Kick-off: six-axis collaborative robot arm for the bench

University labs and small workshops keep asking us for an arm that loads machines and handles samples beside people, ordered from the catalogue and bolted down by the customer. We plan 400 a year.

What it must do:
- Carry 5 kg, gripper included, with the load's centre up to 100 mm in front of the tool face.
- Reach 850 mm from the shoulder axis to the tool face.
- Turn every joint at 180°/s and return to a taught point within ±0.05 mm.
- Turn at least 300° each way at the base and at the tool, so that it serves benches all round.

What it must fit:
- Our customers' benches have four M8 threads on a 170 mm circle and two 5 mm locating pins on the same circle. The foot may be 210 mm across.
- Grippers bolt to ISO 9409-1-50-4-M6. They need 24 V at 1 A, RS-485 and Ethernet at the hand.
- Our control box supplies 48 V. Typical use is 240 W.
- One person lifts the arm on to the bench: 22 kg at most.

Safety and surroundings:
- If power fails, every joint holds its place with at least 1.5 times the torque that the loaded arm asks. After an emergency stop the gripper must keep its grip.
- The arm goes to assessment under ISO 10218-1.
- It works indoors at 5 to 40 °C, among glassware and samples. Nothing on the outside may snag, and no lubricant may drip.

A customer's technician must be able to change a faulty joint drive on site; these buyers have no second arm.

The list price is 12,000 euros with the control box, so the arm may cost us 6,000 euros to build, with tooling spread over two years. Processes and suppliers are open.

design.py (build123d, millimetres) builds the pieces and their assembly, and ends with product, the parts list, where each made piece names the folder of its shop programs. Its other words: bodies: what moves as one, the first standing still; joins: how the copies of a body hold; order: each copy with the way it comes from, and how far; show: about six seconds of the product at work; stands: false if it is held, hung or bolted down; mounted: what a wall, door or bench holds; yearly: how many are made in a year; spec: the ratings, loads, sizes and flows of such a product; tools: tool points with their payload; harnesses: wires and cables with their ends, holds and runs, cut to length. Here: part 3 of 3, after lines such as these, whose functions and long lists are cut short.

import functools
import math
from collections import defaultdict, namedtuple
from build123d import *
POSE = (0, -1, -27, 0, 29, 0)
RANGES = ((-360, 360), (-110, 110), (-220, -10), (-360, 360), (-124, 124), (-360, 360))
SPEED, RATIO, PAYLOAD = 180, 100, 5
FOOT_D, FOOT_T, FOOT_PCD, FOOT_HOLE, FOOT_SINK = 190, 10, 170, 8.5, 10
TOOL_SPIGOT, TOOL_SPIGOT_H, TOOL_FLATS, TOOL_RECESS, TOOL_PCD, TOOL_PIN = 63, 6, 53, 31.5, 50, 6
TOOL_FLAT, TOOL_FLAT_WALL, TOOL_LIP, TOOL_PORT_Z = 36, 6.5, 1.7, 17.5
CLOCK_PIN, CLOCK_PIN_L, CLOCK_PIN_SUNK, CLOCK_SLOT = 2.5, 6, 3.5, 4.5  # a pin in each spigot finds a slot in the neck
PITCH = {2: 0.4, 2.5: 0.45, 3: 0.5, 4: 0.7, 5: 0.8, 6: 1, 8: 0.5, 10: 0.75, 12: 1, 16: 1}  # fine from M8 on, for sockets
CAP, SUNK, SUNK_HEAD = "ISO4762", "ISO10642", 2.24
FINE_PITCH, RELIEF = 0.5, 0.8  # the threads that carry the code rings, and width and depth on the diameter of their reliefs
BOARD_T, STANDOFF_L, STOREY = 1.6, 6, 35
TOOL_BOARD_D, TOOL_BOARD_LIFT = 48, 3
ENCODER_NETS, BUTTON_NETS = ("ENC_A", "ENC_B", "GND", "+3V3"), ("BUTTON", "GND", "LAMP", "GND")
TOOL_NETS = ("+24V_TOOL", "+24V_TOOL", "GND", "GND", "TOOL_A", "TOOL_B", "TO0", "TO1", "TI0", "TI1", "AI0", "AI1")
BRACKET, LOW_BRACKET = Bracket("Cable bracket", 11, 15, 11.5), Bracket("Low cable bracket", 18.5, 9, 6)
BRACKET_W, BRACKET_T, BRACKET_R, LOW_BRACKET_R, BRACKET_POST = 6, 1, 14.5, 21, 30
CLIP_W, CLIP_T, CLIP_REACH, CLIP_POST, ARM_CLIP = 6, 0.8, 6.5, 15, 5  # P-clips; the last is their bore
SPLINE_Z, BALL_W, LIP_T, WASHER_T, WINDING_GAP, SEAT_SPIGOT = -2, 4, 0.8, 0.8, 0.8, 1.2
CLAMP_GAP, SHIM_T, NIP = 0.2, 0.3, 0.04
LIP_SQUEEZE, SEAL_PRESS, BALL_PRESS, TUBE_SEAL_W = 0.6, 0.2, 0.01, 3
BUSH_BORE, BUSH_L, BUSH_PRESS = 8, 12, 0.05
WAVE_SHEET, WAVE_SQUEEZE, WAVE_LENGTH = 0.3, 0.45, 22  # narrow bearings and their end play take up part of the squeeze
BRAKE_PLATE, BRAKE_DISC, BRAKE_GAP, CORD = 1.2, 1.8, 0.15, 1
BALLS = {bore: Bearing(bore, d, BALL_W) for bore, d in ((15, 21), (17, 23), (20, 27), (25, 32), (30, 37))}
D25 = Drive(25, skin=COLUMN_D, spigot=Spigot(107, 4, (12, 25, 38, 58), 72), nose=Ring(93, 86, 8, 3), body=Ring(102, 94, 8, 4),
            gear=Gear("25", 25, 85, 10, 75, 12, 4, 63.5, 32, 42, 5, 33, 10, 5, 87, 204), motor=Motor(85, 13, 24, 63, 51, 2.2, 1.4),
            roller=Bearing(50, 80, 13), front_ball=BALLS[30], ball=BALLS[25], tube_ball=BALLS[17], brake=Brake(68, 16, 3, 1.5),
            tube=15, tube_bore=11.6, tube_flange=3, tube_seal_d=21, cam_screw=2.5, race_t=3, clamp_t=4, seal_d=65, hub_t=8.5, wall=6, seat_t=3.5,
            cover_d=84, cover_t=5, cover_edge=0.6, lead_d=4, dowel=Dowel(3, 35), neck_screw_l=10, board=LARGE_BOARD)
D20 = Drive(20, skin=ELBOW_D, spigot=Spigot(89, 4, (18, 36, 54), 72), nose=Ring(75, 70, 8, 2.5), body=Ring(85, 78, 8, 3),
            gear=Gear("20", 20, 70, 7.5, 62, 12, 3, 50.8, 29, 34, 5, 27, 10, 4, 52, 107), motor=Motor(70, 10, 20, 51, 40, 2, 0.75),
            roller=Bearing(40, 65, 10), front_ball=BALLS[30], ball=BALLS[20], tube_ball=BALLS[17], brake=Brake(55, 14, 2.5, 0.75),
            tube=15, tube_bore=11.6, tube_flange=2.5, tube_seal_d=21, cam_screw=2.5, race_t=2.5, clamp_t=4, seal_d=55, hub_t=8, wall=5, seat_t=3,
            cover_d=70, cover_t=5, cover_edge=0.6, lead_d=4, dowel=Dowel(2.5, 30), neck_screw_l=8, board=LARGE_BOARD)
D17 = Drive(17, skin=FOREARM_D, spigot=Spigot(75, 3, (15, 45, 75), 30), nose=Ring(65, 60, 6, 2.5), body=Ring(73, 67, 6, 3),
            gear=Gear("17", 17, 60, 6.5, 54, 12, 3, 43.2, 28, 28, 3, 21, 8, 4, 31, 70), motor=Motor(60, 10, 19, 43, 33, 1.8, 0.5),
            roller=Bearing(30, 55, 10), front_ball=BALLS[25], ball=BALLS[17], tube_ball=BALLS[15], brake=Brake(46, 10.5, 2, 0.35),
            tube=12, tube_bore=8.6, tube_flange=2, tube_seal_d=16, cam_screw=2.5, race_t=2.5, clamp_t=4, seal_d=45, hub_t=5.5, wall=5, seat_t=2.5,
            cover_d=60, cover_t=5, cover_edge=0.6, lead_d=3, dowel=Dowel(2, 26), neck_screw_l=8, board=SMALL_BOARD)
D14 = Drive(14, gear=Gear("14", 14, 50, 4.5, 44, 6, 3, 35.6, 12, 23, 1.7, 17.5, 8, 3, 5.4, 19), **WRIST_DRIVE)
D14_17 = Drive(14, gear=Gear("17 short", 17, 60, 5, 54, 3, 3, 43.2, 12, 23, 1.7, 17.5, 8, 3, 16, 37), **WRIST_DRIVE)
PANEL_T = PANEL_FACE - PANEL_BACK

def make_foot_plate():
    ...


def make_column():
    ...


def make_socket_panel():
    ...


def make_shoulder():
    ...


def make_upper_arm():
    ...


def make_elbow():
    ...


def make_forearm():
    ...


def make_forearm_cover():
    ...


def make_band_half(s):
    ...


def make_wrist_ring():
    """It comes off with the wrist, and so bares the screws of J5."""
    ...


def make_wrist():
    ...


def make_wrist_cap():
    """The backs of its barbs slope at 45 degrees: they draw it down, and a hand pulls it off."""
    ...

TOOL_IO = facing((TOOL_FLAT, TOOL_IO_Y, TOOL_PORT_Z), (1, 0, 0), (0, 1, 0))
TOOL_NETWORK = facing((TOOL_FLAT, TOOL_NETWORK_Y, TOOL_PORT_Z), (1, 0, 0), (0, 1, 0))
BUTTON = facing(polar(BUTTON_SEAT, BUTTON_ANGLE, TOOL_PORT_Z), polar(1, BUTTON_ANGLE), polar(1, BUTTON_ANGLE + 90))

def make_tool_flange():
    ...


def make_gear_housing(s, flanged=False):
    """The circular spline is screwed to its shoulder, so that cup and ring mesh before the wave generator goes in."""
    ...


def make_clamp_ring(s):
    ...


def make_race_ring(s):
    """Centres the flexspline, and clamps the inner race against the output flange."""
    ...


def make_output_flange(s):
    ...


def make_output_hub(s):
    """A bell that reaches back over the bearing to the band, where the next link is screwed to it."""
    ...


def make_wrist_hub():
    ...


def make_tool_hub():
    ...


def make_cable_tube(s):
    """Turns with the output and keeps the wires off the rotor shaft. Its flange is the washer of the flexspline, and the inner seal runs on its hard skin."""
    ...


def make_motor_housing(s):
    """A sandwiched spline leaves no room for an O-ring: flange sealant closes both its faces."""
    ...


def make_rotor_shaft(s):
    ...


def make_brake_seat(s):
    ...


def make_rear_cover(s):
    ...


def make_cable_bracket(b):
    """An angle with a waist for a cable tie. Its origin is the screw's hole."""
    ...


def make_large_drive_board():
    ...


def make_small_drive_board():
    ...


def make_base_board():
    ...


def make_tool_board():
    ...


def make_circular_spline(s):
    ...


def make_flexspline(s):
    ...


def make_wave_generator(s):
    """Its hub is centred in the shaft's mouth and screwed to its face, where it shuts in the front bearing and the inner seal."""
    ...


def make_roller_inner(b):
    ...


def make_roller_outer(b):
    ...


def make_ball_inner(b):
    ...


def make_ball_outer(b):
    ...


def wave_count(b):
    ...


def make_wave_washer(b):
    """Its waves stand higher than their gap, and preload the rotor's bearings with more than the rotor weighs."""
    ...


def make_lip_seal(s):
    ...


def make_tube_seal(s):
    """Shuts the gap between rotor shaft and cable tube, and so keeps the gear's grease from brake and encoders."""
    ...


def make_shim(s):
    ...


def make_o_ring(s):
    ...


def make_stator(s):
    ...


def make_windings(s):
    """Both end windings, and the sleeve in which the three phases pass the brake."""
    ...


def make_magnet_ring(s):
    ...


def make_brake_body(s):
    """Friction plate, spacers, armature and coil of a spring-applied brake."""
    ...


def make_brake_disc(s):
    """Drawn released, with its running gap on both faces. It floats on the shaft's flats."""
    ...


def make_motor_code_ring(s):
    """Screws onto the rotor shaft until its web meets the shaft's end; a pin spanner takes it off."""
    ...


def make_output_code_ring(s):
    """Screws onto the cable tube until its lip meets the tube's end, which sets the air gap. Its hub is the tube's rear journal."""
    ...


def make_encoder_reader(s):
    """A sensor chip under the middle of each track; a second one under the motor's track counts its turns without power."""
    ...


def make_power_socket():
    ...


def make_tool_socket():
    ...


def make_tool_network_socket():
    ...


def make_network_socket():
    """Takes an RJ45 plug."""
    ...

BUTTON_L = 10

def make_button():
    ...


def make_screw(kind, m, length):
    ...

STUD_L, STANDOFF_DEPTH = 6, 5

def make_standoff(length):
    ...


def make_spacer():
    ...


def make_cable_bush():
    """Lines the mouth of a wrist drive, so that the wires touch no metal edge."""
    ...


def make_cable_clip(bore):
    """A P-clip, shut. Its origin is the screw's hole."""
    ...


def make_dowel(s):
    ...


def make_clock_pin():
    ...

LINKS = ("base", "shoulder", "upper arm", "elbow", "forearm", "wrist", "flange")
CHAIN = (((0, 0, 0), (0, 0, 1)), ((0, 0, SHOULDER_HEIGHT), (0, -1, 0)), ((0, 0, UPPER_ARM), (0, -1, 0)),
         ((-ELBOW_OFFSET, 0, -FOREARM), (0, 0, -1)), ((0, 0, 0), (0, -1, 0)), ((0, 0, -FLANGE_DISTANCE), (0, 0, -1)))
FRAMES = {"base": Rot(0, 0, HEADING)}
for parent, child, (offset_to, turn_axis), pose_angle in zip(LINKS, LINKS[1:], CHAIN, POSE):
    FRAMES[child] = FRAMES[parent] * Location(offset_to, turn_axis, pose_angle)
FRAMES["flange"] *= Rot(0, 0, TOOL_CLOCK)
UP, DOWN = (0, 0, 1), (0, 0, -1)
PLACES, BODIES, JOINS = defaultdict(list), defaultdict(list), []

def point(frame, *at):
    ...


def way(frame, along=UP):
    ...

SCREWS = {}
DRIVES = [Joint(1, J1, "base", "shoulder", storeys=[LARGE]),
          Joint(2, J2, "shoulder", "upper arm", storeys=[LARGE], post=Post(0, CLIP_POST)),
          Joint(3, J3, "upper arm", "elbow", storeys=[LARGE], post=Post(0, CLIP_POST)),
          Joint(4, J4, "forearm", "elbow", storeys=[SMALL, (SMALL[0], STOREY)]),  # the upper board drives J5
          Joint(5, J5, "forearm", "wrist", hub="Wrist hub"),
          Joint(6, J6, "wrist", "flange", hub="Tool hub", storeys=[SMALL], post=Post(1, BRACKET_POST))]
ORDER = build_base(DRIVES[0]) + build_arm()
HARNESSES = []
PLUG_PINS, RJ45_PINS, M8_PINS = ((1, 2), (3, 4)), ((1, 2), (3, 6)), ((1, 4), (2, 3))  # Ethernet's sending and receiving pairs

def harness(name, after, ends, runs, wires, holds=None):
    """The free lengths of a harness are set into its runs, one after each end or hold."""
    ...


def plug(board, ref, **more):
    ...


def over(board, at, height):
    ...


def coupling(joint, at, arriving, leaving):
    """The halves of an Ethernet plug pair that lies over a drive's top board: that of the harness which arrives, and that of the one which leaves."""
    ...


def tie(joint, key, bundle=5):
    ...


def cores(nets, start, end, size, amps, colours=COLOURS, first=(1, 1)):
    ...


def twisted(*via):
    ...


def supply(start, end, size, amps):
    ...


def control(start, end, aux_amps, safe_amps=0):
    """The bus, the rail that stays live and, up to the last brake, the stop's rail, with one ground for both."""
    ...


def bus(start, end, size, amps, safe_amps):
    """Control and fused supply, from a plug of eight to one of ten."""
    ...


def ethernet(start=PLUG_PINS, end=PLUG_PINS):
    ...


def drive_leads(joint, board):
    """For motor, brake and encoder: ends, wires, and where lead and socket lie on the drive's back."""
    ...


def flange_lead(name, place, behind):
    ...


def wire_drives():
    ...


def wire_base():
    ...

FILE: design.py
def wire_arm():
    j1, j2, j3, j4, j5, j6 = DRIVES
    shoulder, upper_arm, elbow, forearm, _, flange = (FRAMES[name] for name in LINKS[1:])
    threaded = {"fitted_in_place": True}

    def leaving(joint, number):
        """From a large board over to its axis, and through the joint."""
        board = joint.boards[0]
        return ({"out": plug(board, "J4", **threaded), "net in": COUPLINGS[number][1], "net out": COUPLINGS[number + 1][0]},
                [["out", over(board, (-14, -8), 32), "rear"], twisted("net in", over(board, (-12, -16), 24), "rear"), ["rear", "hub"]],
                {"rear": tie(joint, "rear"), "hub": tie(joint, "hub")})

    for number, frame, path, amps, safe_amps in ((1, shoulder, [(0, -20, 248), (20, -60, 275), (-22, -75, 295)], 12, 1),
                                                 (2, upper_arm, [(0, 82, 20), (0, 45, 95), (0, 0, 200), (15, 50, 295)], 8, 0.7)):
        joint, target = DRIVES[number - 1:number + 1]
        (ends, runs, holds), board = leaving(joint, number), target.boards[0]
        harness(f"{joint.name} to {target.name}", joint.boards[0][0],
                ends | {"supply out": plug(joint.boards[0], "J2", **threaded), "supply in": plug(board, "J1"), "in": plug(board, "J3")},
                runs + [["supply out", over(joint.boards[0], (-8, -2.5), 27), "rear"], {"via": ["hub", *(point(frame, *p) for p in path), "clip"], "cover": "braid"},
                        ["clip", over(board, (-8, 9), 24), "supply in"], ["clip", over(board, (-14, 12), 30), "in"], twisted("clip", over(board, (16, -8), 22), "net out")],
                2 * supply("supply out", "supply in", "AWG20 PTFE flex", amps / 2) + control("out", "in", 1.1, safe_amps) + ethernet(),
                holds | {"clip": target.clip | {"after": f"@{target.name}"}})

    (ends, runs, holds), (lower, upper), last = leaving(j3, 3), j4.boards, j6.boards[0]
    harness("J3 to J4", j3.boards[0][0], ends | {"in": plug(lower, "J1", after="@J4", **threaded)},
            runs + [{"via": ["hub", point(elbow, -20, -92, -10), point(elbow, -135, -25, -60), "J4 hub"], "cover": "braid"}, ["J4 hub", "J4 rear"],
                    ["J4 rear", over(lower, (-4.5, -10), 26), "in"], twisted("J4 rear", over(upper, (0, 0), 8), "net out")],
            bus("out", "in", "AWG22 PTFE flex", 4, 0.45) + ethernet(), holds | {"J4 hub": tie(j4, "hub", 4), "J4 rear": tie(j4, "rear", 4)})
    harness("J4 to J5", upper[0], {"out": plug(lower, "J2"), "in": plug(upper, "J1")},
            [["out", over(upper, (-24, -24), -4), over(upper, (-18, -23), 24), "in"]], bus("out", "in", "AWG22 PTFE", 2.5, 0.3))

    ends = {"out": plug(upper, "J2"), "in": plug(last, "J1", after="@J6", **threaded),
            "net in": COUPLINGS[4][1], "net out": COUPLINGS[6][0] | {"after": "@J6"}}
    runs = [["out", point(forearm, -10, -10, 134), "fork"], twisted("net in", "fork"), {"via": ["fork", point(forearm, 0, -70, 114), "clip"], "cover": "braid"},
            {"via": ["clip", point(forearm, 0, -108, 18), point(forearm, 0, -95, 0), point(forearm, 0, -40, 0), "rim"], "cover": "braid"},
            ["rim", over(last, (8, -12), 30), "in"], twisted("rim", "net out")]
    wires = bus("out", "in", "AWG24 PTFE flex", 1.6, 0.15) + ethernet()
    for lead, ref, lead_ends, lead_wires, spot, socket in drive_leads(j5, upper):
        ends, wires = ends | lead_ends, wires + lead_wires
        runs += [[lead, point(j5.back, spot.X + 10, spot.Y, 3), "clip"], ["fork", over(upper, tuple(socket)[:2], 24), ref]]
    harness("Forearm", "@J5", ends, runs, wires,
            {"fork": {"body": "forearm", "at": point(forearm, 0, -38, 137), "along": way(forearm, (0, -1, -0.5))}, "clip": j5.clip, "rim": tie(j6, "rim", 4.2)})
    harness("J6 to tool", "Tool network socket-1",
            {"out": plug(last, "J2", after=last[0], **threaded), "in": plug(("Tool board-1",), "J1"),
             "net in": COUPLINGS[6][1] | {"after": last[0]}, "net out": flange_lead("Tool network socket", TOOL_NETWORK, TOOL_FLAT_WALL) | {"by": "solder"}},
            [["out", over(last, (-12, -7), 42), "rear"], twisted("net in", over(last, (-2, -12), 42), "rear"), ["rear", "hub"],
             ["hub", point(flange, -14, 0, 17), point(flange, -12, -16, 23), "in"], twisted("hub", point(flange, -14, -4, 17), point(flange, -12, -18, 20), point(flange, 12, -16, 20), "net out")],
            control("out", "in", 0.9) + ethernet(end=M8_PINS), {"rear": tie(j6, "rear", 3.7), "hub": tie(j6, "hub", 3.7)})


def wire_flange():
    board = ("Tool board-1", PLACES["Tool board"][0])
    for name, place, behind, ref, nets, amps in (("Tool socket", TOOL_IO, TOOL_FLAT_WALL, "J2", TOOL_NETS, 0.75), ("Button", BUTTON, BUTTON_L, "J3", BUTTON_NETS, 0.02)):
        harness(name, f"{name}-1", {"lead": flange_lead(name, place, behind), ref: plug(board, ref)}, [["lead", ref]], cores(nets, "lead", ref, "AWG28 PTFE", amps))


# By joint. Each plug pair is taped to the top of a capacitor.
ON_LARGE, ON_SMALL = (-5.5, -29, 16), (0.4, -21, 16)
COUPLINGS = {1: coupling(DRIVES[0], ON_LARGE, "Network inlet", "J1 to J2"), 2: coupling(DRIVES[1], ON_LARGE, "J1 to J2", "J2 to J3"),
             3: coupling(DRIVES[2], ON_LARGE, "J2 to J3", "J3 to J4"), 4: coupling(DRIVES[3], ON_SMALL, "J3 to J4", "Forearm"),
             6: coupling(DRIVES[5], ON_SMALL, "Forearm", "J6 to tool")}
for wire_part in (wire_drives, wire_base, wire_arm, wire_flange):
    wire_part()

# ---------------------------------------------------------------- List of pieces
BAR, STRONG_BAR, CASTING, ANODISED, WHITE = "aluminium 6061-T6", "aluminium 7075-T6", "aluminium A356", "aluminium", "white paint"
BALL_BEARINGS = {15: (6702, 4), 17: (6703, 4), 20: (6704, 6), 25: (6705, 7), 30: (6706, 8)}  # number and grams, by bore
# Motors and bearings are stock sizes. Gears are ordered with a wide bore, their hub and their holes; brakes, encoders, seals, shims and wave washers to size.
# Grams of a gear: circular spline, flexspline, wave generator. Of the rest: stator stack, windings, magnet ring; output bearing; brake.
GEAR_GRAMS = {"25": (210, 84, 126), "20": (130, 56, 84), "17": (75, 30, 45), "17 short": (50, 17, 33), "14": (32, 12, 20)}
GRAMS = {25: (164, 168, 120, 270, 260), 20: (89, 103, 72, 160, 145), 17: (68, 70, 54, 120, 100), 14: (40, 43, 33, 50, 52)}


def thread(male, d, start, end, pitch=None):
    return {"male": male, "d": d, "pitch": pitch or PITCH[d], "from": [0, 0, round(start, 2)], "to": [0, 0, round(end, 2)]}


def list_pieces():
    pieces = {}

    def made(material, finish, *names):
        pieces.update({name: {"folder": name.lower().replace(" ", "_"), "material": material, "finish": finish} for name in names})

    def bought(name, unit, material, finish, grams, **more):
        pieces[name] = {"bought": unit, "material": material, "finish": finish, "grams": grams, **more}

    made(BAR, ANODISED, "Foot plate", "Column", "Socket panel", "Wrist ring", "Tool flange", "Flanged gear housing 14")
    made(STRONG_BAR, ANODISED, "Wrist hub", "Tool hub")
    made(CASTING, WHITE, "Shoulder", "Upper arm", "Elbow", "Forearm", "Wrist")
    made("PA12", WHITE, "Forearm cover", "Wrist cap")
    made("stainless steel 304", "stainless steel", BRACKET.name, LOW_BRACKET.name)
    made("FR4", "green plastic", "Large drive board", "Small drive board", "Base board", "Tool board")
    for s in (D25, D20, D17, D14_17, D14):
        n, b, (spline, cup, cam), (stack, copper, magnets, roller, brake) = s.size, s.roller, GEAR_GRAMS[s.gear.name], GRAMS[s.size]
        made(BAR, ANODISED, f"Motor housing {s.gear.name}", *(f"{name} {n}" for name in ("Gear housing", "Clamp ring", "Brake seat", "Rear cover", "Band half")))
        made(STRONG_BAR, ANODISED, *(f"{name} {n}" for name in ("Race ring", "Output flange", "Output hub", "Cable tube", "Rotor shaft")))
        gear = f"strain wave reducer, hollow {'heavy-duty' if s.banded else 'short'} cup set size {s.gear.size}, {RATIO}:1, {s.gear.rated} N m rated, {s.gear.peak} N m peak"
        bought(f"Circular spline {s.gear.name}", gear, "steel", "blackened steel", spline)
        bought(f"Flexspline {s.gear.name}", gear, "steel", "steel", cup)
        bought(f"Wave generator {s.gear.name}", gear, "steel", "steel", cam)
        motor = f"frameless torque motor {s.motor.d} x {s.motor.stack}, bore {s.motor.bore}, {s.motor.torque} N m, wound for 3000 rpm at 48 V"
        bought(f"Stator {n}", motor, "steel", "steel", stack)
        bought(f"Windings {n}", motor, "copper", "copper", copper)
        bought(f"Rotor magnets {n}", motor, "steel", "nickel", magnets)
        for ring in ("outer", "inner"):
            bought(f"Output bearing {n} {ring} ring", f"crossed roller bearing {b.bore} x {b.d} x {b.w}", "steel", "steel", roller / 2)
        unit = f"thin spring-applied brake {s.brake.torque} N m, 48 V, {s.brake.d} x {s.brake.length}"
        bought(f"Brake {n}", unit, "steel", "blackened steel", round(0.9 * brake))
        bought(f"Brake disc {n}", unit, "steel", "steel", round(0.1 * brake))
        unit = f"off-axis absolute magnetic encoder kit, 17 bit, multi-turn without battery, RS-485, {'two rings' if s.tube_ball else 'one ring'}, bore {s.tube}"
        bought(f"Encoder reader {n}", unit, "FR4", "green plastic", 4)
        bought(f"Motor code ring {n}", unit, "steel", "blackened steel", 10 if s.tube_ball else 5, threads=[thread(False, *s.shaft_thread, FINE_PITCH)])
        if s.tube_ball:
            bought(f"Output code ring {n}", unit, "steel", "blackened steel", 7, threads=[thread(False, *s.tube_thread, FINE_PITCH)])
        bought(f"Lip seal {n}", f"shaft seal {s.land_d} x {s.seal_d} x {s.clamp_t - 0.5}, NBR", "rubber NBR", "black rubber", 3)
        bought(f"Tube seal {s.tube}", f"shaft seal {s.tube} x {s.tube_seal_d} x {TUBE_SEAL_W}, NBR", "rubber NBR", "black rubber", round(s.tube_seal_d / 25, 1))
        bought(f"Shim {n}", f"shim ring {b.bore} x {s.land_d} x {SHIM_T}, from a set in steps of 0.02", "steel", "steel", round(b.bore / 52, 1))
        bought(f"Wave washer {n}", f"wave spring washer for a bearing of {s.ball.d} mm, {wave_count(s.ball)} waves, {WAVE_SHEET} thick, {WASHER_T + WAVE_SQUEEZE:g} high",
               "spring steel", "blackened steel", round(s.ball.d / 110, 2), flexible=True)
        bought(f"Dowel {n}", f"slotted spring pin {s.dowel.d} x {s.dowel.length}, steel, ISO 8752", "spring steel", "blackened steel", round(s.dowel.d ** 2 * s.dowel.length / 260, 1))
        pieces[f"O-ring {s.gear.name}"] = {"bought": f"ORING {s.gear.d}x{CORD}"}
        for b in filter(None, (s.front_ball, s.ball, s.tube_ball)):
            number, grams = BALL_BEARINGS[b.bore]
            for ring in ("outer", "inner"):
                bought(f"Ball bearing {b.bore} {ring} ring", f"ball bearing {number}-2RS, {b.bore} x {b.d} x {b.w}", "steel", "steel", grams / 2)
    bought("Power socket", "circular panel socket M16, 2 poles of 25 A and 5 of 5 A, 125 V", "brass", "nickel", 35, threads=[thread(True, 16, 0, -PANEL_T)])
    bought("Network socket", "snap-in RJ45 panel socket, Cat5e", "PC", "black plastic", 5)
    bought("Tool socket", "M12 panel socket, 12 poles, female", "brass", "nickel", 14, threads=[thread(True, 12, 0, -TOOL_FLAT_WALL)])
    bought("Tool network socket", "M8 panel socket, 4 poles, female, solder cups", "brass", "nickel", 5, threads=[thread(True, 8, 0, -TOOL_FLAT_WALL)])
    bought("Button", "sealed piezo push button M10 with light ring", "stainless steel", "stainless steel", 6, threads=[thread(True, 10, 0, -BUTTON_L)])
    bought("Clock pin", f"hardened dowel pin {CLOCK_PIN} m6 x {CLOCK_PIN_L}, steel, ISO 8734", "steel", "steel", 0.2)
    bought("Spacer", f"aluminium round spacer M3 x {TOOL_BOARD_LIFT}, plain, outside 6", "aluminium", "aluminium", 0.2)
    bought("Cable bush", f"plain polymer sleeve bush {BUSH_BORE} x {D14.tube} x {BUSH_L}, ISO 3547", "PA6", "black plastic", 0.4)
    bought(f"Cable clip {ARM_CLIP}", f"nylon P-clip for a cable of {ARM_CLIP} mm, {CLIP_W} wide, for M2.5", "PA6", "black plastic", 0.2)
    for length in (STANDOFF_L, CLIP_POST, BRACKET_POST, STOREY):
        bought(f"Standoff {length}", f"male-female hexagon standoff M2.5 x {length} + {STUD_L}, 5 across flats, brass", "brass", "brass", round(0.185 * length, 1),
               threads=[thread(True, 2.5, 0, -STUD_L), thread(False, 2.5, length, length - STANDOFF_DEPTH)])
    pieces.update({name: {"bought": f"{kind} M{m}x{length}"} for name, (kind, m, length) in SCREWS.items()})
    return {name: pieces[name] for name in PLACES}

def list_joints():
    # The ratings are the gears', at 2000 rpm for their full life; as a mean over a cycle they allow 140 N m (J2), 27 (J5) and 7.7 (J6).
    # J5 carries 7.7 N m with the payload's centre 60 mm off the flange and 9.7 at 100 mm; it reaches its rating at 230 mm.
    joints, couples, drives = [], [], []
    for joint, parent, child, (_, axis), angle, limits in zip(DRIVES, LINKS, LINKS[1:], CHAIN, POSE, RANGES):
        hinge = {"type": "hinge", "at": point(joint.frame, 0, 0, joint.drive.roller_z), "axis": way(FRAMES[child], axis)}
        joints.append({"name": joint.name, "on": parent, "moves": child, "range": [limit - angle for limit in limits], **hinge})
        joints.append({"name": joint.rotor_body, "on": joint.housing_body, "moves": joint.rotor_body, **hinge})
        couples.append({"follows": joint.rotor_body, "drive": joint.name, "ratio": -RATIO if joint.housing_body == parent else RATIO,
                        "between": [joint.wave_generator, joint.flexspline], "unit": True})
        drives.append({"joint": joint.name, "by": [joint.stator, joint.magnets], "rated": joint.drive.gear.rated, "peak": joint.drive.gear.peak,
                       "speed": SPEED, "brake": True})
    return {"joints": joints, "couples": couples, "drives": drives}


CYCLE = (((-50, 20, -60, 0, 40, -50), 0.8), ((-50, 42, -68, 0, 26, -50), 0.5), ((-50, 10, -60, 0, 50, -50), 0.5),
         ((20, -10, -120, 85, -80, 85), 1.3), ((80, 20, -70, 0, 50, 170), 1.3), ((80, 47, -78, 0, 31, 170), 0.5), (POSE, 1.5))


def copies(name, piece):
    return [place * piece for place in PLACES[name]]


if __name__ == "__main__":
    assembly = Compound(children=[
        *copies("Cable bracket", make_cable_bracket(BRACKET)),  # Cable bracket
        *copies("Low cable bracket", make_cable_bracket(LOW_BRACKET)),  # Low cable bracket
        *copies("Large drive board", make_large_drive_board()),  # Large drive board
        *copies("Small drive board", make_small_drive_board()),  # Small drive board
        *copies("Wrist hub", make_wrist_hub()),  # Wrist hub
        *copies("Tool hub", make_tool_hub()),  # Tool hub
        *copies("Foot plate", make_foot_plate()),  # Foot plate
        *copies("Column", make_column()),  # Column
        *copies("Socket panel", make_socket_panel()),  # Socket panel
        *copies("Base board", make_base_board()),  # Base board
        *copies("Shoulder", make_shoulder()),  # Shoulder
        *copies("Upper arm", make_upper_arm()),  # Upper arm
        *copies("Elbow", make_elbow()),  # Elbow
        *copies("Forearm", make_forearm()),  # Forearm
        *copies("Wrist ring", make_wrist_ring()),  # Wrist ring
        *copies("Forearm cover", make_forearm_cover()),  # Forearm cover
        *copies("Wrist", make_wrist()),  # Wrist
        *copies("Wrist cap", make_wrist_cap()),  # Wrist cap
        *copies("Tool flange", make_tool_flange()),  # Tool flange
        *copies("Tool board", make_tool_board()),  # Tool board
        *copies("Band half 25", make_band_half(D25)),  # Band half 25
        *copies("Band half 20", make_band_half(D20)),  # Band half 20
        *copies("Band half 17", make_band_half(D17)),  # Band half 17
        *copies("Brake seat 25", make_brake_seat(D25)),  # Brake seat 25
        *copies("Brake seat 20", make_brake_seat(D20)),  # Brake seat 20
        *copies("Brake seat 17", make_brake_seat(D17)),  # Brake seat 17
        *copies("Brake seat 14", make_brake_seat(D14)),  # Brake seat 14
        *copies("Cable tube 25", make_cable_tube(D25)),  # Cable tube 25
        *copies("Cable tube 20", make_cable_tube(D20)),  # Cable tube 20
        *copies("Cable tube 17", make_cable_tube(D17)),  # Cable tube 17
        *copies("Cable tube 14", make_cable_tube(D14)),  # Cable tube 14
        *copies("Clamp ring 25", make_clamp_ring(D25)),  # Clamp ring 25
        *copies("Clamp ring 20", make_clamp_ring(D20)),  # Clamp ring 20
        *copies("Clamp ring 17", make_clamp_ring(D17)),  # Clamp ring 17
        *copies("Clamp ring 14", make_clamp_ring(D14)),  # Clamp ring 14
        *copies("Flanged gear housing 14", make_gear_housing(D14, flanged=True)),  # Flanged gear housing 14
        *copies("Gear housing 25", make_gear_housing(D25)),  # Gear housing 25
        *copies("Gear housing 20", make_gear_housing(D20)),  # Gear housing 20
        *copies("Gear housing 17", make_gear_housing(D17)),  # Gear housing 17
        *copies("Gear housing 14", make_gear_housing(D14_17)),  # Gear housing 14
        *copies("Motor housing 25", make_motor_housing(D25)),  # Motor housing 25
        *copies("Motor housing 20", make_motor_housing(D20)),  # Motor housing 20
        *copies("Motor housing 17", make_motor_housing(D17)),  # Motor housing 17
        *copies("Motor housing 17 short", make_motor_housing(D14_17)),  # Motor housing 17 short
        *copies("Motor housing 14", make_motor_housing(D14)),  # Motor housing 14
        *copies("Output flange 25", make_output_flange(D25)),  # Output flange 25
        *copies("Output flange 20", make_output_flange(D20)),  # Output flange 20
        *copies("Output flange 17", make_output_flange(D17)),  # Output flange 17
        *copies("Output flange 14", make_output_flange(D14)),  # Output flange 14
        *copies("Output hub 25", make_output_hub(D25)),  # Output hub 25
        *copies("Output hub 20", make_output_hub(D20)),  # Output hub 20
        *copies("Output hub 17", make_output_hub(D17)),  # Output hub 17
        *copies("Race ring 25", make_race_ring(D25)),  # Race ring 25
        *copies("Race ring 20", make_race_ring(D20)),  # Race ring 20
        *copies("Race ring 17", make_race_ring(D17)),  # Race ring 17
        *copies("Race ring 14", make_race_ring(D14)),  # Race ring 14
        *copies("Rear cover 25", make_rear_cover(D25)),  # Rear cover 25
        *copies("Rear cover 20", make_rear_cover(D20)),  # Rear cover 20
        *copies("Rear cover 17", make_rear_cover(D17)),  # Rear cover 17
        *copies("Rear cover 14", make_rear_cover(D14)),  # Rear cover 14
        *copies("Rotor shaft 25", make_rotor_shaft(D25)),  # Rotor shaft 25
        *copies("Rotor shaft 20", make_rotor_shaft(D20)),  # Rotor shaft 20
        *copies("Rotor shaft 17", make_rotor_shaft(D17)),  # Rotor shaft 17
        *copies("Rotor shaft 14", make_rotor_shaft(D14_17)),  # Rotor shaft 14
        *copies("Network socket", make_network_socket()),  # Network socket
        *copies("Power socket", make_power_socket()),  # Power socket
        *copies("Spacer", make_spacer()),  # Spacer
        *copies("Tool socket", make_tool_socket()),  # Tool socket
        *copies("Tool network socket", make_tool_network_socket()),  # Tool network socket
        *copies("Button", make_button()),  # Button
        *copies("Ball bearing 30 inner ring", make_ball_inner(BALLS[30])),  # Ball bearing 30 inner ring
        *copies("Ball bearing 25 inner ring", make_ball_inner(BALLS[25])),  # Ball bearing 25 inner ring
        *copies("Ball bearing 20 inner ring", make_ball_inner(BALLS[20])),  # Ball bearing 20 inner ring
        *copies("Ball bearing 17 inner ring", make_ball_inner(BALLS[17])),  # Ball bearing 17 inner ring
        *copies("Ball bearing 15 inner ring", make_ball_inner(BALLS[15])),  # Ball bearing 15 inner ring
        *copies("Ball bearing 30 outer ring", make_ball_outer(BALLS[30])),  # Ball bearing 30 outer ring
        *copies("Ball bearing 25 outer ring", make_ball_outer(BALLS[25])),  # Ball bearing 25 outer ring
        *copies("Ball bearing 20 outer ring", make_ball_outer(BALLS[20])),  # Ball bearing 20 outer ring
        *copies("Ball bearing 17 outer ring", make_ball_outer(BALLS[17])),  # Ball bearing 17 outer ring
        *copies("Ball bearing 15 outer ring", make_ball_outer(BALLS[15])),  # Ball bearing 15 outer ring
        *copies("Brake 25", make_brake_body(D25)),  # Brake 25
        *copies("Brake 20", make_brake_body(D20)),  # Brake 20
        *copies("Brake 17", make_brake_body(D17)),  # Brake 17
        *copies("Brake 14", make_brake_body(D14)),  # Brake 14
        *copies("Brake disc 25", make_brake_disc(D25)),  # Brake disc 25
        *copies("Brake disc 20", make_brake_disc(D20)),  # Brake disc 20
        *copies("Brake disc 17", make_brake_disc(D17)),  # Brake disc 17
        *copies("Brake disc 14", make_brake_disc(D14)),  # Brake disc 14
        *copies("Circular spline 25", make_circular_spline(D25)),  # Circular spline 25
        *copies("Circular spline 20", make_circular_spline(D20)),  # Circular spline 20
        *copies("Circular spline 17", make_circular_spline(D17)),  # Circular spline 17
        *copies("Circular spline 17 short", make_circular_spline(D14_17)),  # Circular spline 17 short
        *copies("Circular spline 14", make_circular_spline(D14)),  # Circular spline 14
        *copies("Dowel 25", make_dowel(D25)),  # Dowel 25
        *copies("Dowel 20", make_dowel(D20)),  # Dowel 20
        *copies("Dowel 17", make_dowel(D17)),  # Dowel 17
        *copies("Dowel 14", make_dowel(D14)),  # Dowel 14
        *copies("Encoder reader 25", make_encoder_reader(D25)),  # Encoder reader 25
        *copies("Encoder reader 20", make_encoder_reader(D20)),  # Encoder reader 20
        *copies("Encoder reader 17", make_encoder_reader(D17)),  # Encoder reader 17
        *copies("Encoder reader 14", make_encoder_reader(D14)),  # Encoder reader 14
        *copies("Flexspline 25", make_flexspline(D25)),  # Flexspline 25
        *copies("Flexspline 20", make_flexspline(D20)),  # Flexspline 20
        *copies("Flexspline 17", make_flexspline(D17)),  # Flexspline 17
        *copies("Flexspline 17 short", make_flexspline(D14_17)),  # Flexspline 17 short
        *copies("Flexspline 14", make_flexspline(D14)),  # Flexspline 14
        *copies("Lip seal 25", make_lip_seal(D25)),  # Lip seal 25
        *copies("Lip seal 20", make_lip_seal(D20)),  # Lip seal 20
        *copies("Lip seal 17", make_lip_seal(D17)),  # Lip seal 17
        *copies("Lip seal 14", make_lip_seal(D14)),  # Lip seal 14
        *copies("Motor code ring 25", make_motor_code_ring(D25)),  # Motor code ring 25
        *copies("Motor code ring 20", make_motor_code_ring(D20)),  # Motor code ring 20
        *copies("Motor code ring 17", make_motor_code_ring(D17)),  # Motor code ring 17
        *copies("Motor code ring 14", make_motor_code_ring(D14)),  # Motor code ring 14
        *copies("O-ring 25", make_o_ring(D25)),  # O-ring 25
        *copies("O-ring 20", make_o_ring(D20)),  # O-ring 20
        *copies("O-ring 17", make_o_ring(D17)),  # O-ring 17
        *copies("O-ring 14", make_o_ring(D14)),  # O-ring 14
        *copies("Output bearing 25 inner ring", make_roller_inner(D25.roller)),  # Output bearing 25 inner ring
        *copies("Output bearing 20 inner ring", make_roller_inner(D20.roller)),  # Output bearing 20 inner ring
        *copies("Output bearing 17 inner ring", make_roller_inner(D17.roller)),  # Output bearing 17 inner ring
        *copies("Output bearing 14 inner ring", make_roller_inner(D14.roller)),  # Output bearing 14 inner ring
        *copies("Output bearing 25 outer ring", make_roller_outer(D25.roller)),  # Output bearing 25 outer ring
        *copies("Output bearing 20 outer ring", make_roller_outer(D20.roller)),  # Output bearing 20 outer ring
        *copies("Output bearing 17 outer ring", make_roller_outer(D17.roller)),  # Output bearing 17 outer ring
        *copies("Output bearing 14 outer ring", make_roller_outer(D14.roller)),  # Output bearing 14 outer ring
        *copies("Output code ring 25", make_output_code_ring(D25)),  # Output code ring 25
        *copies("Output code ring 20", make_output_code_ring(D20)),  # Output code ring 20
        *copies("Output code ring 17", make_output_code_ring(D17)),  # Output code ring 17
        *copies("Rotor magnets 25", make_magnet_ring(D25)),  # Rotor magnets 25
        *copies("Rotor magnets 20", make_magnet_ring(D20)),  # Rotor magnets 20
        *copies("Rotor magnets 17", make_magnet_ring(D17)),  # Rotor magnets 17
        *copies("Rotor magnets 14", make_magnet_ring(D14)),  # Rotor magnets 14
        *copies("Shim 25", make_shim(D25)),  # Shim 25
        *copies("Shim 20", make_shim(D20)),  # Shim 20
        *copies("Shim 17", make_shim(D17)),  # Shim 17
        *copies("Shim 14", make_shim(D14)),  # Shim 14
        *copies("Tube seal 15", make_tube_seal(D25)),  # Tube seal 15
        *copies("Tube seal 12", make_tube_seal(D17)),  # Tube seal 12
        *copies("Tube seal 10", make_tube_seal(D14)),  # Tube seal 10
        *copies("Clock pin", make_clock_pin()),  # Clock pin
        *copies("Standoff 6", make_standoff(STANDOFF_L)),  # Standoff 6
        *copies("Cable bush", make_cable_bush()),  # Cable bush
        *copies("Cable clip 5", make_cable_clip(ARM_CLIP)),  # Cable clip 5
        *copies("Standoff 15", make_standoff(CLIP_POST)),  # Standoff 15
        *copies("Standoff 30", make_standoff(BRACKET_POST)),  # Standoff 30
        *copies("Standoff 35", make_standoff(STOREY)),  # Standoff 35
        *copies("Stator 25", make_stator(D25)),  # Stator 25
        *copies("Stator 20", make_stator(D20)),  # Stator 20
        *copies("Stator 17", make_stator(D17)),  # Stator 17
        *copies("Stator 14", make_stator(D14)),  # Stator 14
        *copies("Wave generator 25", make_wave_generator(D25)),  # Wave generator 25
        *copies("Wave generator 20", make_wave_generator(D20)),  # Wave generator 20
        *copies("Wave generator 17", make_wave_generator(D17)),  # Wave generator 17
        *copies("Wave generator 17 short", make_wave_generator(D14_17)),  # Wave generator 17 short
        *copies("Wave generator 14", make_wave_generator(D14)),  # Wave generator 14
        *copies("Wave washer 25", make_wave_washer(D25.ball)),  # Wave washer 25
        *copies("Wave washer 20", make_wave_washer(D20.ball)),  # Wave washer 20
        *copies("Wave washer 17", make_wave_washer(D17.ball)),  # Wave washer 17
        *copies("Wave washer 14", make_wave_washer(D14.ball)),  # Wave washer 14
        *copies("Windings 25", make_windings(D25)),  # Windings 25
        *copies("Windings 20", make_windings(D20)),  # Windings 20
        *copies("Windings 17", make_windings(D17)),  # Windings 17
        *copies("Windings 14", make_windings(D14)),  # Windings 14
        *copies("Countersunk screw M2x8", make_screw(SUNK, 2, 8)),  # Countersunk screw M2x8
        *copies("Countersunk screw M2x10", make_screw(SUNK, 2, 10)),  # Countersunk screw M2x10
        *copies("Countersunk screw M3x8", make_screw(SUNK, 3, 8)),  # Countersunk screw M3x8
        *copies("Countersunk screw M4x8", make_screw(SUNK, 4, 8)),  # Countersunk screw M4x8
        *copies("Countersunk screw M4x10", make_screw(SUNK, 4, 10)),  # Countersunk screw M4x10
        *copies("Countersunk screw M5x20", make_screw(SUNK, 5, 20)),  # Countersunk screw M5x20
        *copies("Cap screw M2x4", make_screw(CAP, 2, 4)),  # Cap screw M2x4
        *copies("Cap screw M2x6", make_screw(CAP, 2, 6)),  # Cap screw M2x6
        *copies("Cap screw M2x10", make_screw(CAP, 2, 10)),  # Cap screw M2x10
        *copies("Cap screw M2.5x4", make_screw(CAP, 2.5, 4)),  # Cap screw M2.5x4
        *copies("Cap screw M2.5x5", make_screw(CAP, 2.5, 5)),  # Cap screw M2.5x5
        *copies("Cap screw M2.5x6", make_screw(CAP, 2.5, 6)),  # Cap screw M2.5x6
        *copies("Cap screw M2.5x8", make_screw(CAP, 2.5, 8)),  # Cap screw M2.5x8
        *copies("Cap screw M2.5x10", make_screw(CAP, 2.5, 10)),  # Cap screw M2.5x10
        *copies("Cap screw M2.5x12", make_screw(CAP, 2.5, 12)),  # Cap screw M2.5x12
        *copies("Cap screw M2.5x16", make_screw(CAP, 2.5, 16)),  # Cap screw M2.5x16
        *copies("Cap screw M2.5x35", make_screw(CAP, 2.5, 35)),  # Cap screw M2.5x35
        *copies("Cap screw M2.5x40", make_screw(CAP, 2.5, 40)),  # Cap screw M2.5x40
        *copies("Cap screw M3x8", make_screw(CAP, 3, 8)),  # Cap screw M3x8
        *copies("Cap screw M3x10", make_screw(CAP, 3, 10)),  # Cap screw M3x10
        *copies("Cap screw M3x12", make_screw(CAP, 3, 12)),  # Cap screw M3x12
        *copies("Cap screw M3x16", make_screw(CAP, 3, 16)),  # Cap screw M3x16
        *copies("Cap screw M3x20", make_screw(CAP, 3, 20)),  # Cap screw M3x20
        *copies("Cap screw M3x40", make_screw(CAP, 3, 40)),  # Cap screw M3x40
        *copies("Cap screw M4x16", make_screw(CAP, 4, 16)),  # Cap screw M4x16
        *copies("Cap screw M4x30", make_screw(CAP, 4, 30)),  # Cap screw M4x30
        *copies("Cap screw M4x35", make_screw(CAP, 4, 35)),  # Cap screw M4x35
        *copies("Cap screw M4x50", make_screw(CAP, 4, 50)),  # Cap screw M4x50
        *copies("Cap screw M5x40", make_screw(CAP, 5, 40)),  # Cap screw M5x40
    ])

product = {
    "name": "Six-axis collaborative robot arm, 850 mm",
    "yearly": 400,
    "pieces": list_pieces(),
    "bodies": dict(BODIES),
    "joins": JOINS,
    **list_joints(),
    "tools": [{"on": "Tool flange-1", "at": point(FRAMES["flange"], 0, 0, 0), "payload_kg": PAYLOAD}],
    "harnesses": HARNESSES,
    "order": ORDER,
    "show": [{"move": {joint.name: angle - drawn for joint, angle, drawn in zip(DRIVES, angles, POSE)}, "seconds": seconds} for angles, seconds in CYCLE],
    "stands": False,
    "mounted": ["Foot plate-1"],
    "spec": {"grams": 20000, "volts": 48, "watts": 240, "loads": [{"on": "Tool flange-1", "newtons": 10 * PAYLOAD, "way": list(DOWN)}],
             "mates": [["Tool flange-1", f"PCD {TOOL_PCD}"], ["Foot plate-1", f"PCD {FOOT_PCD}"]]},
}
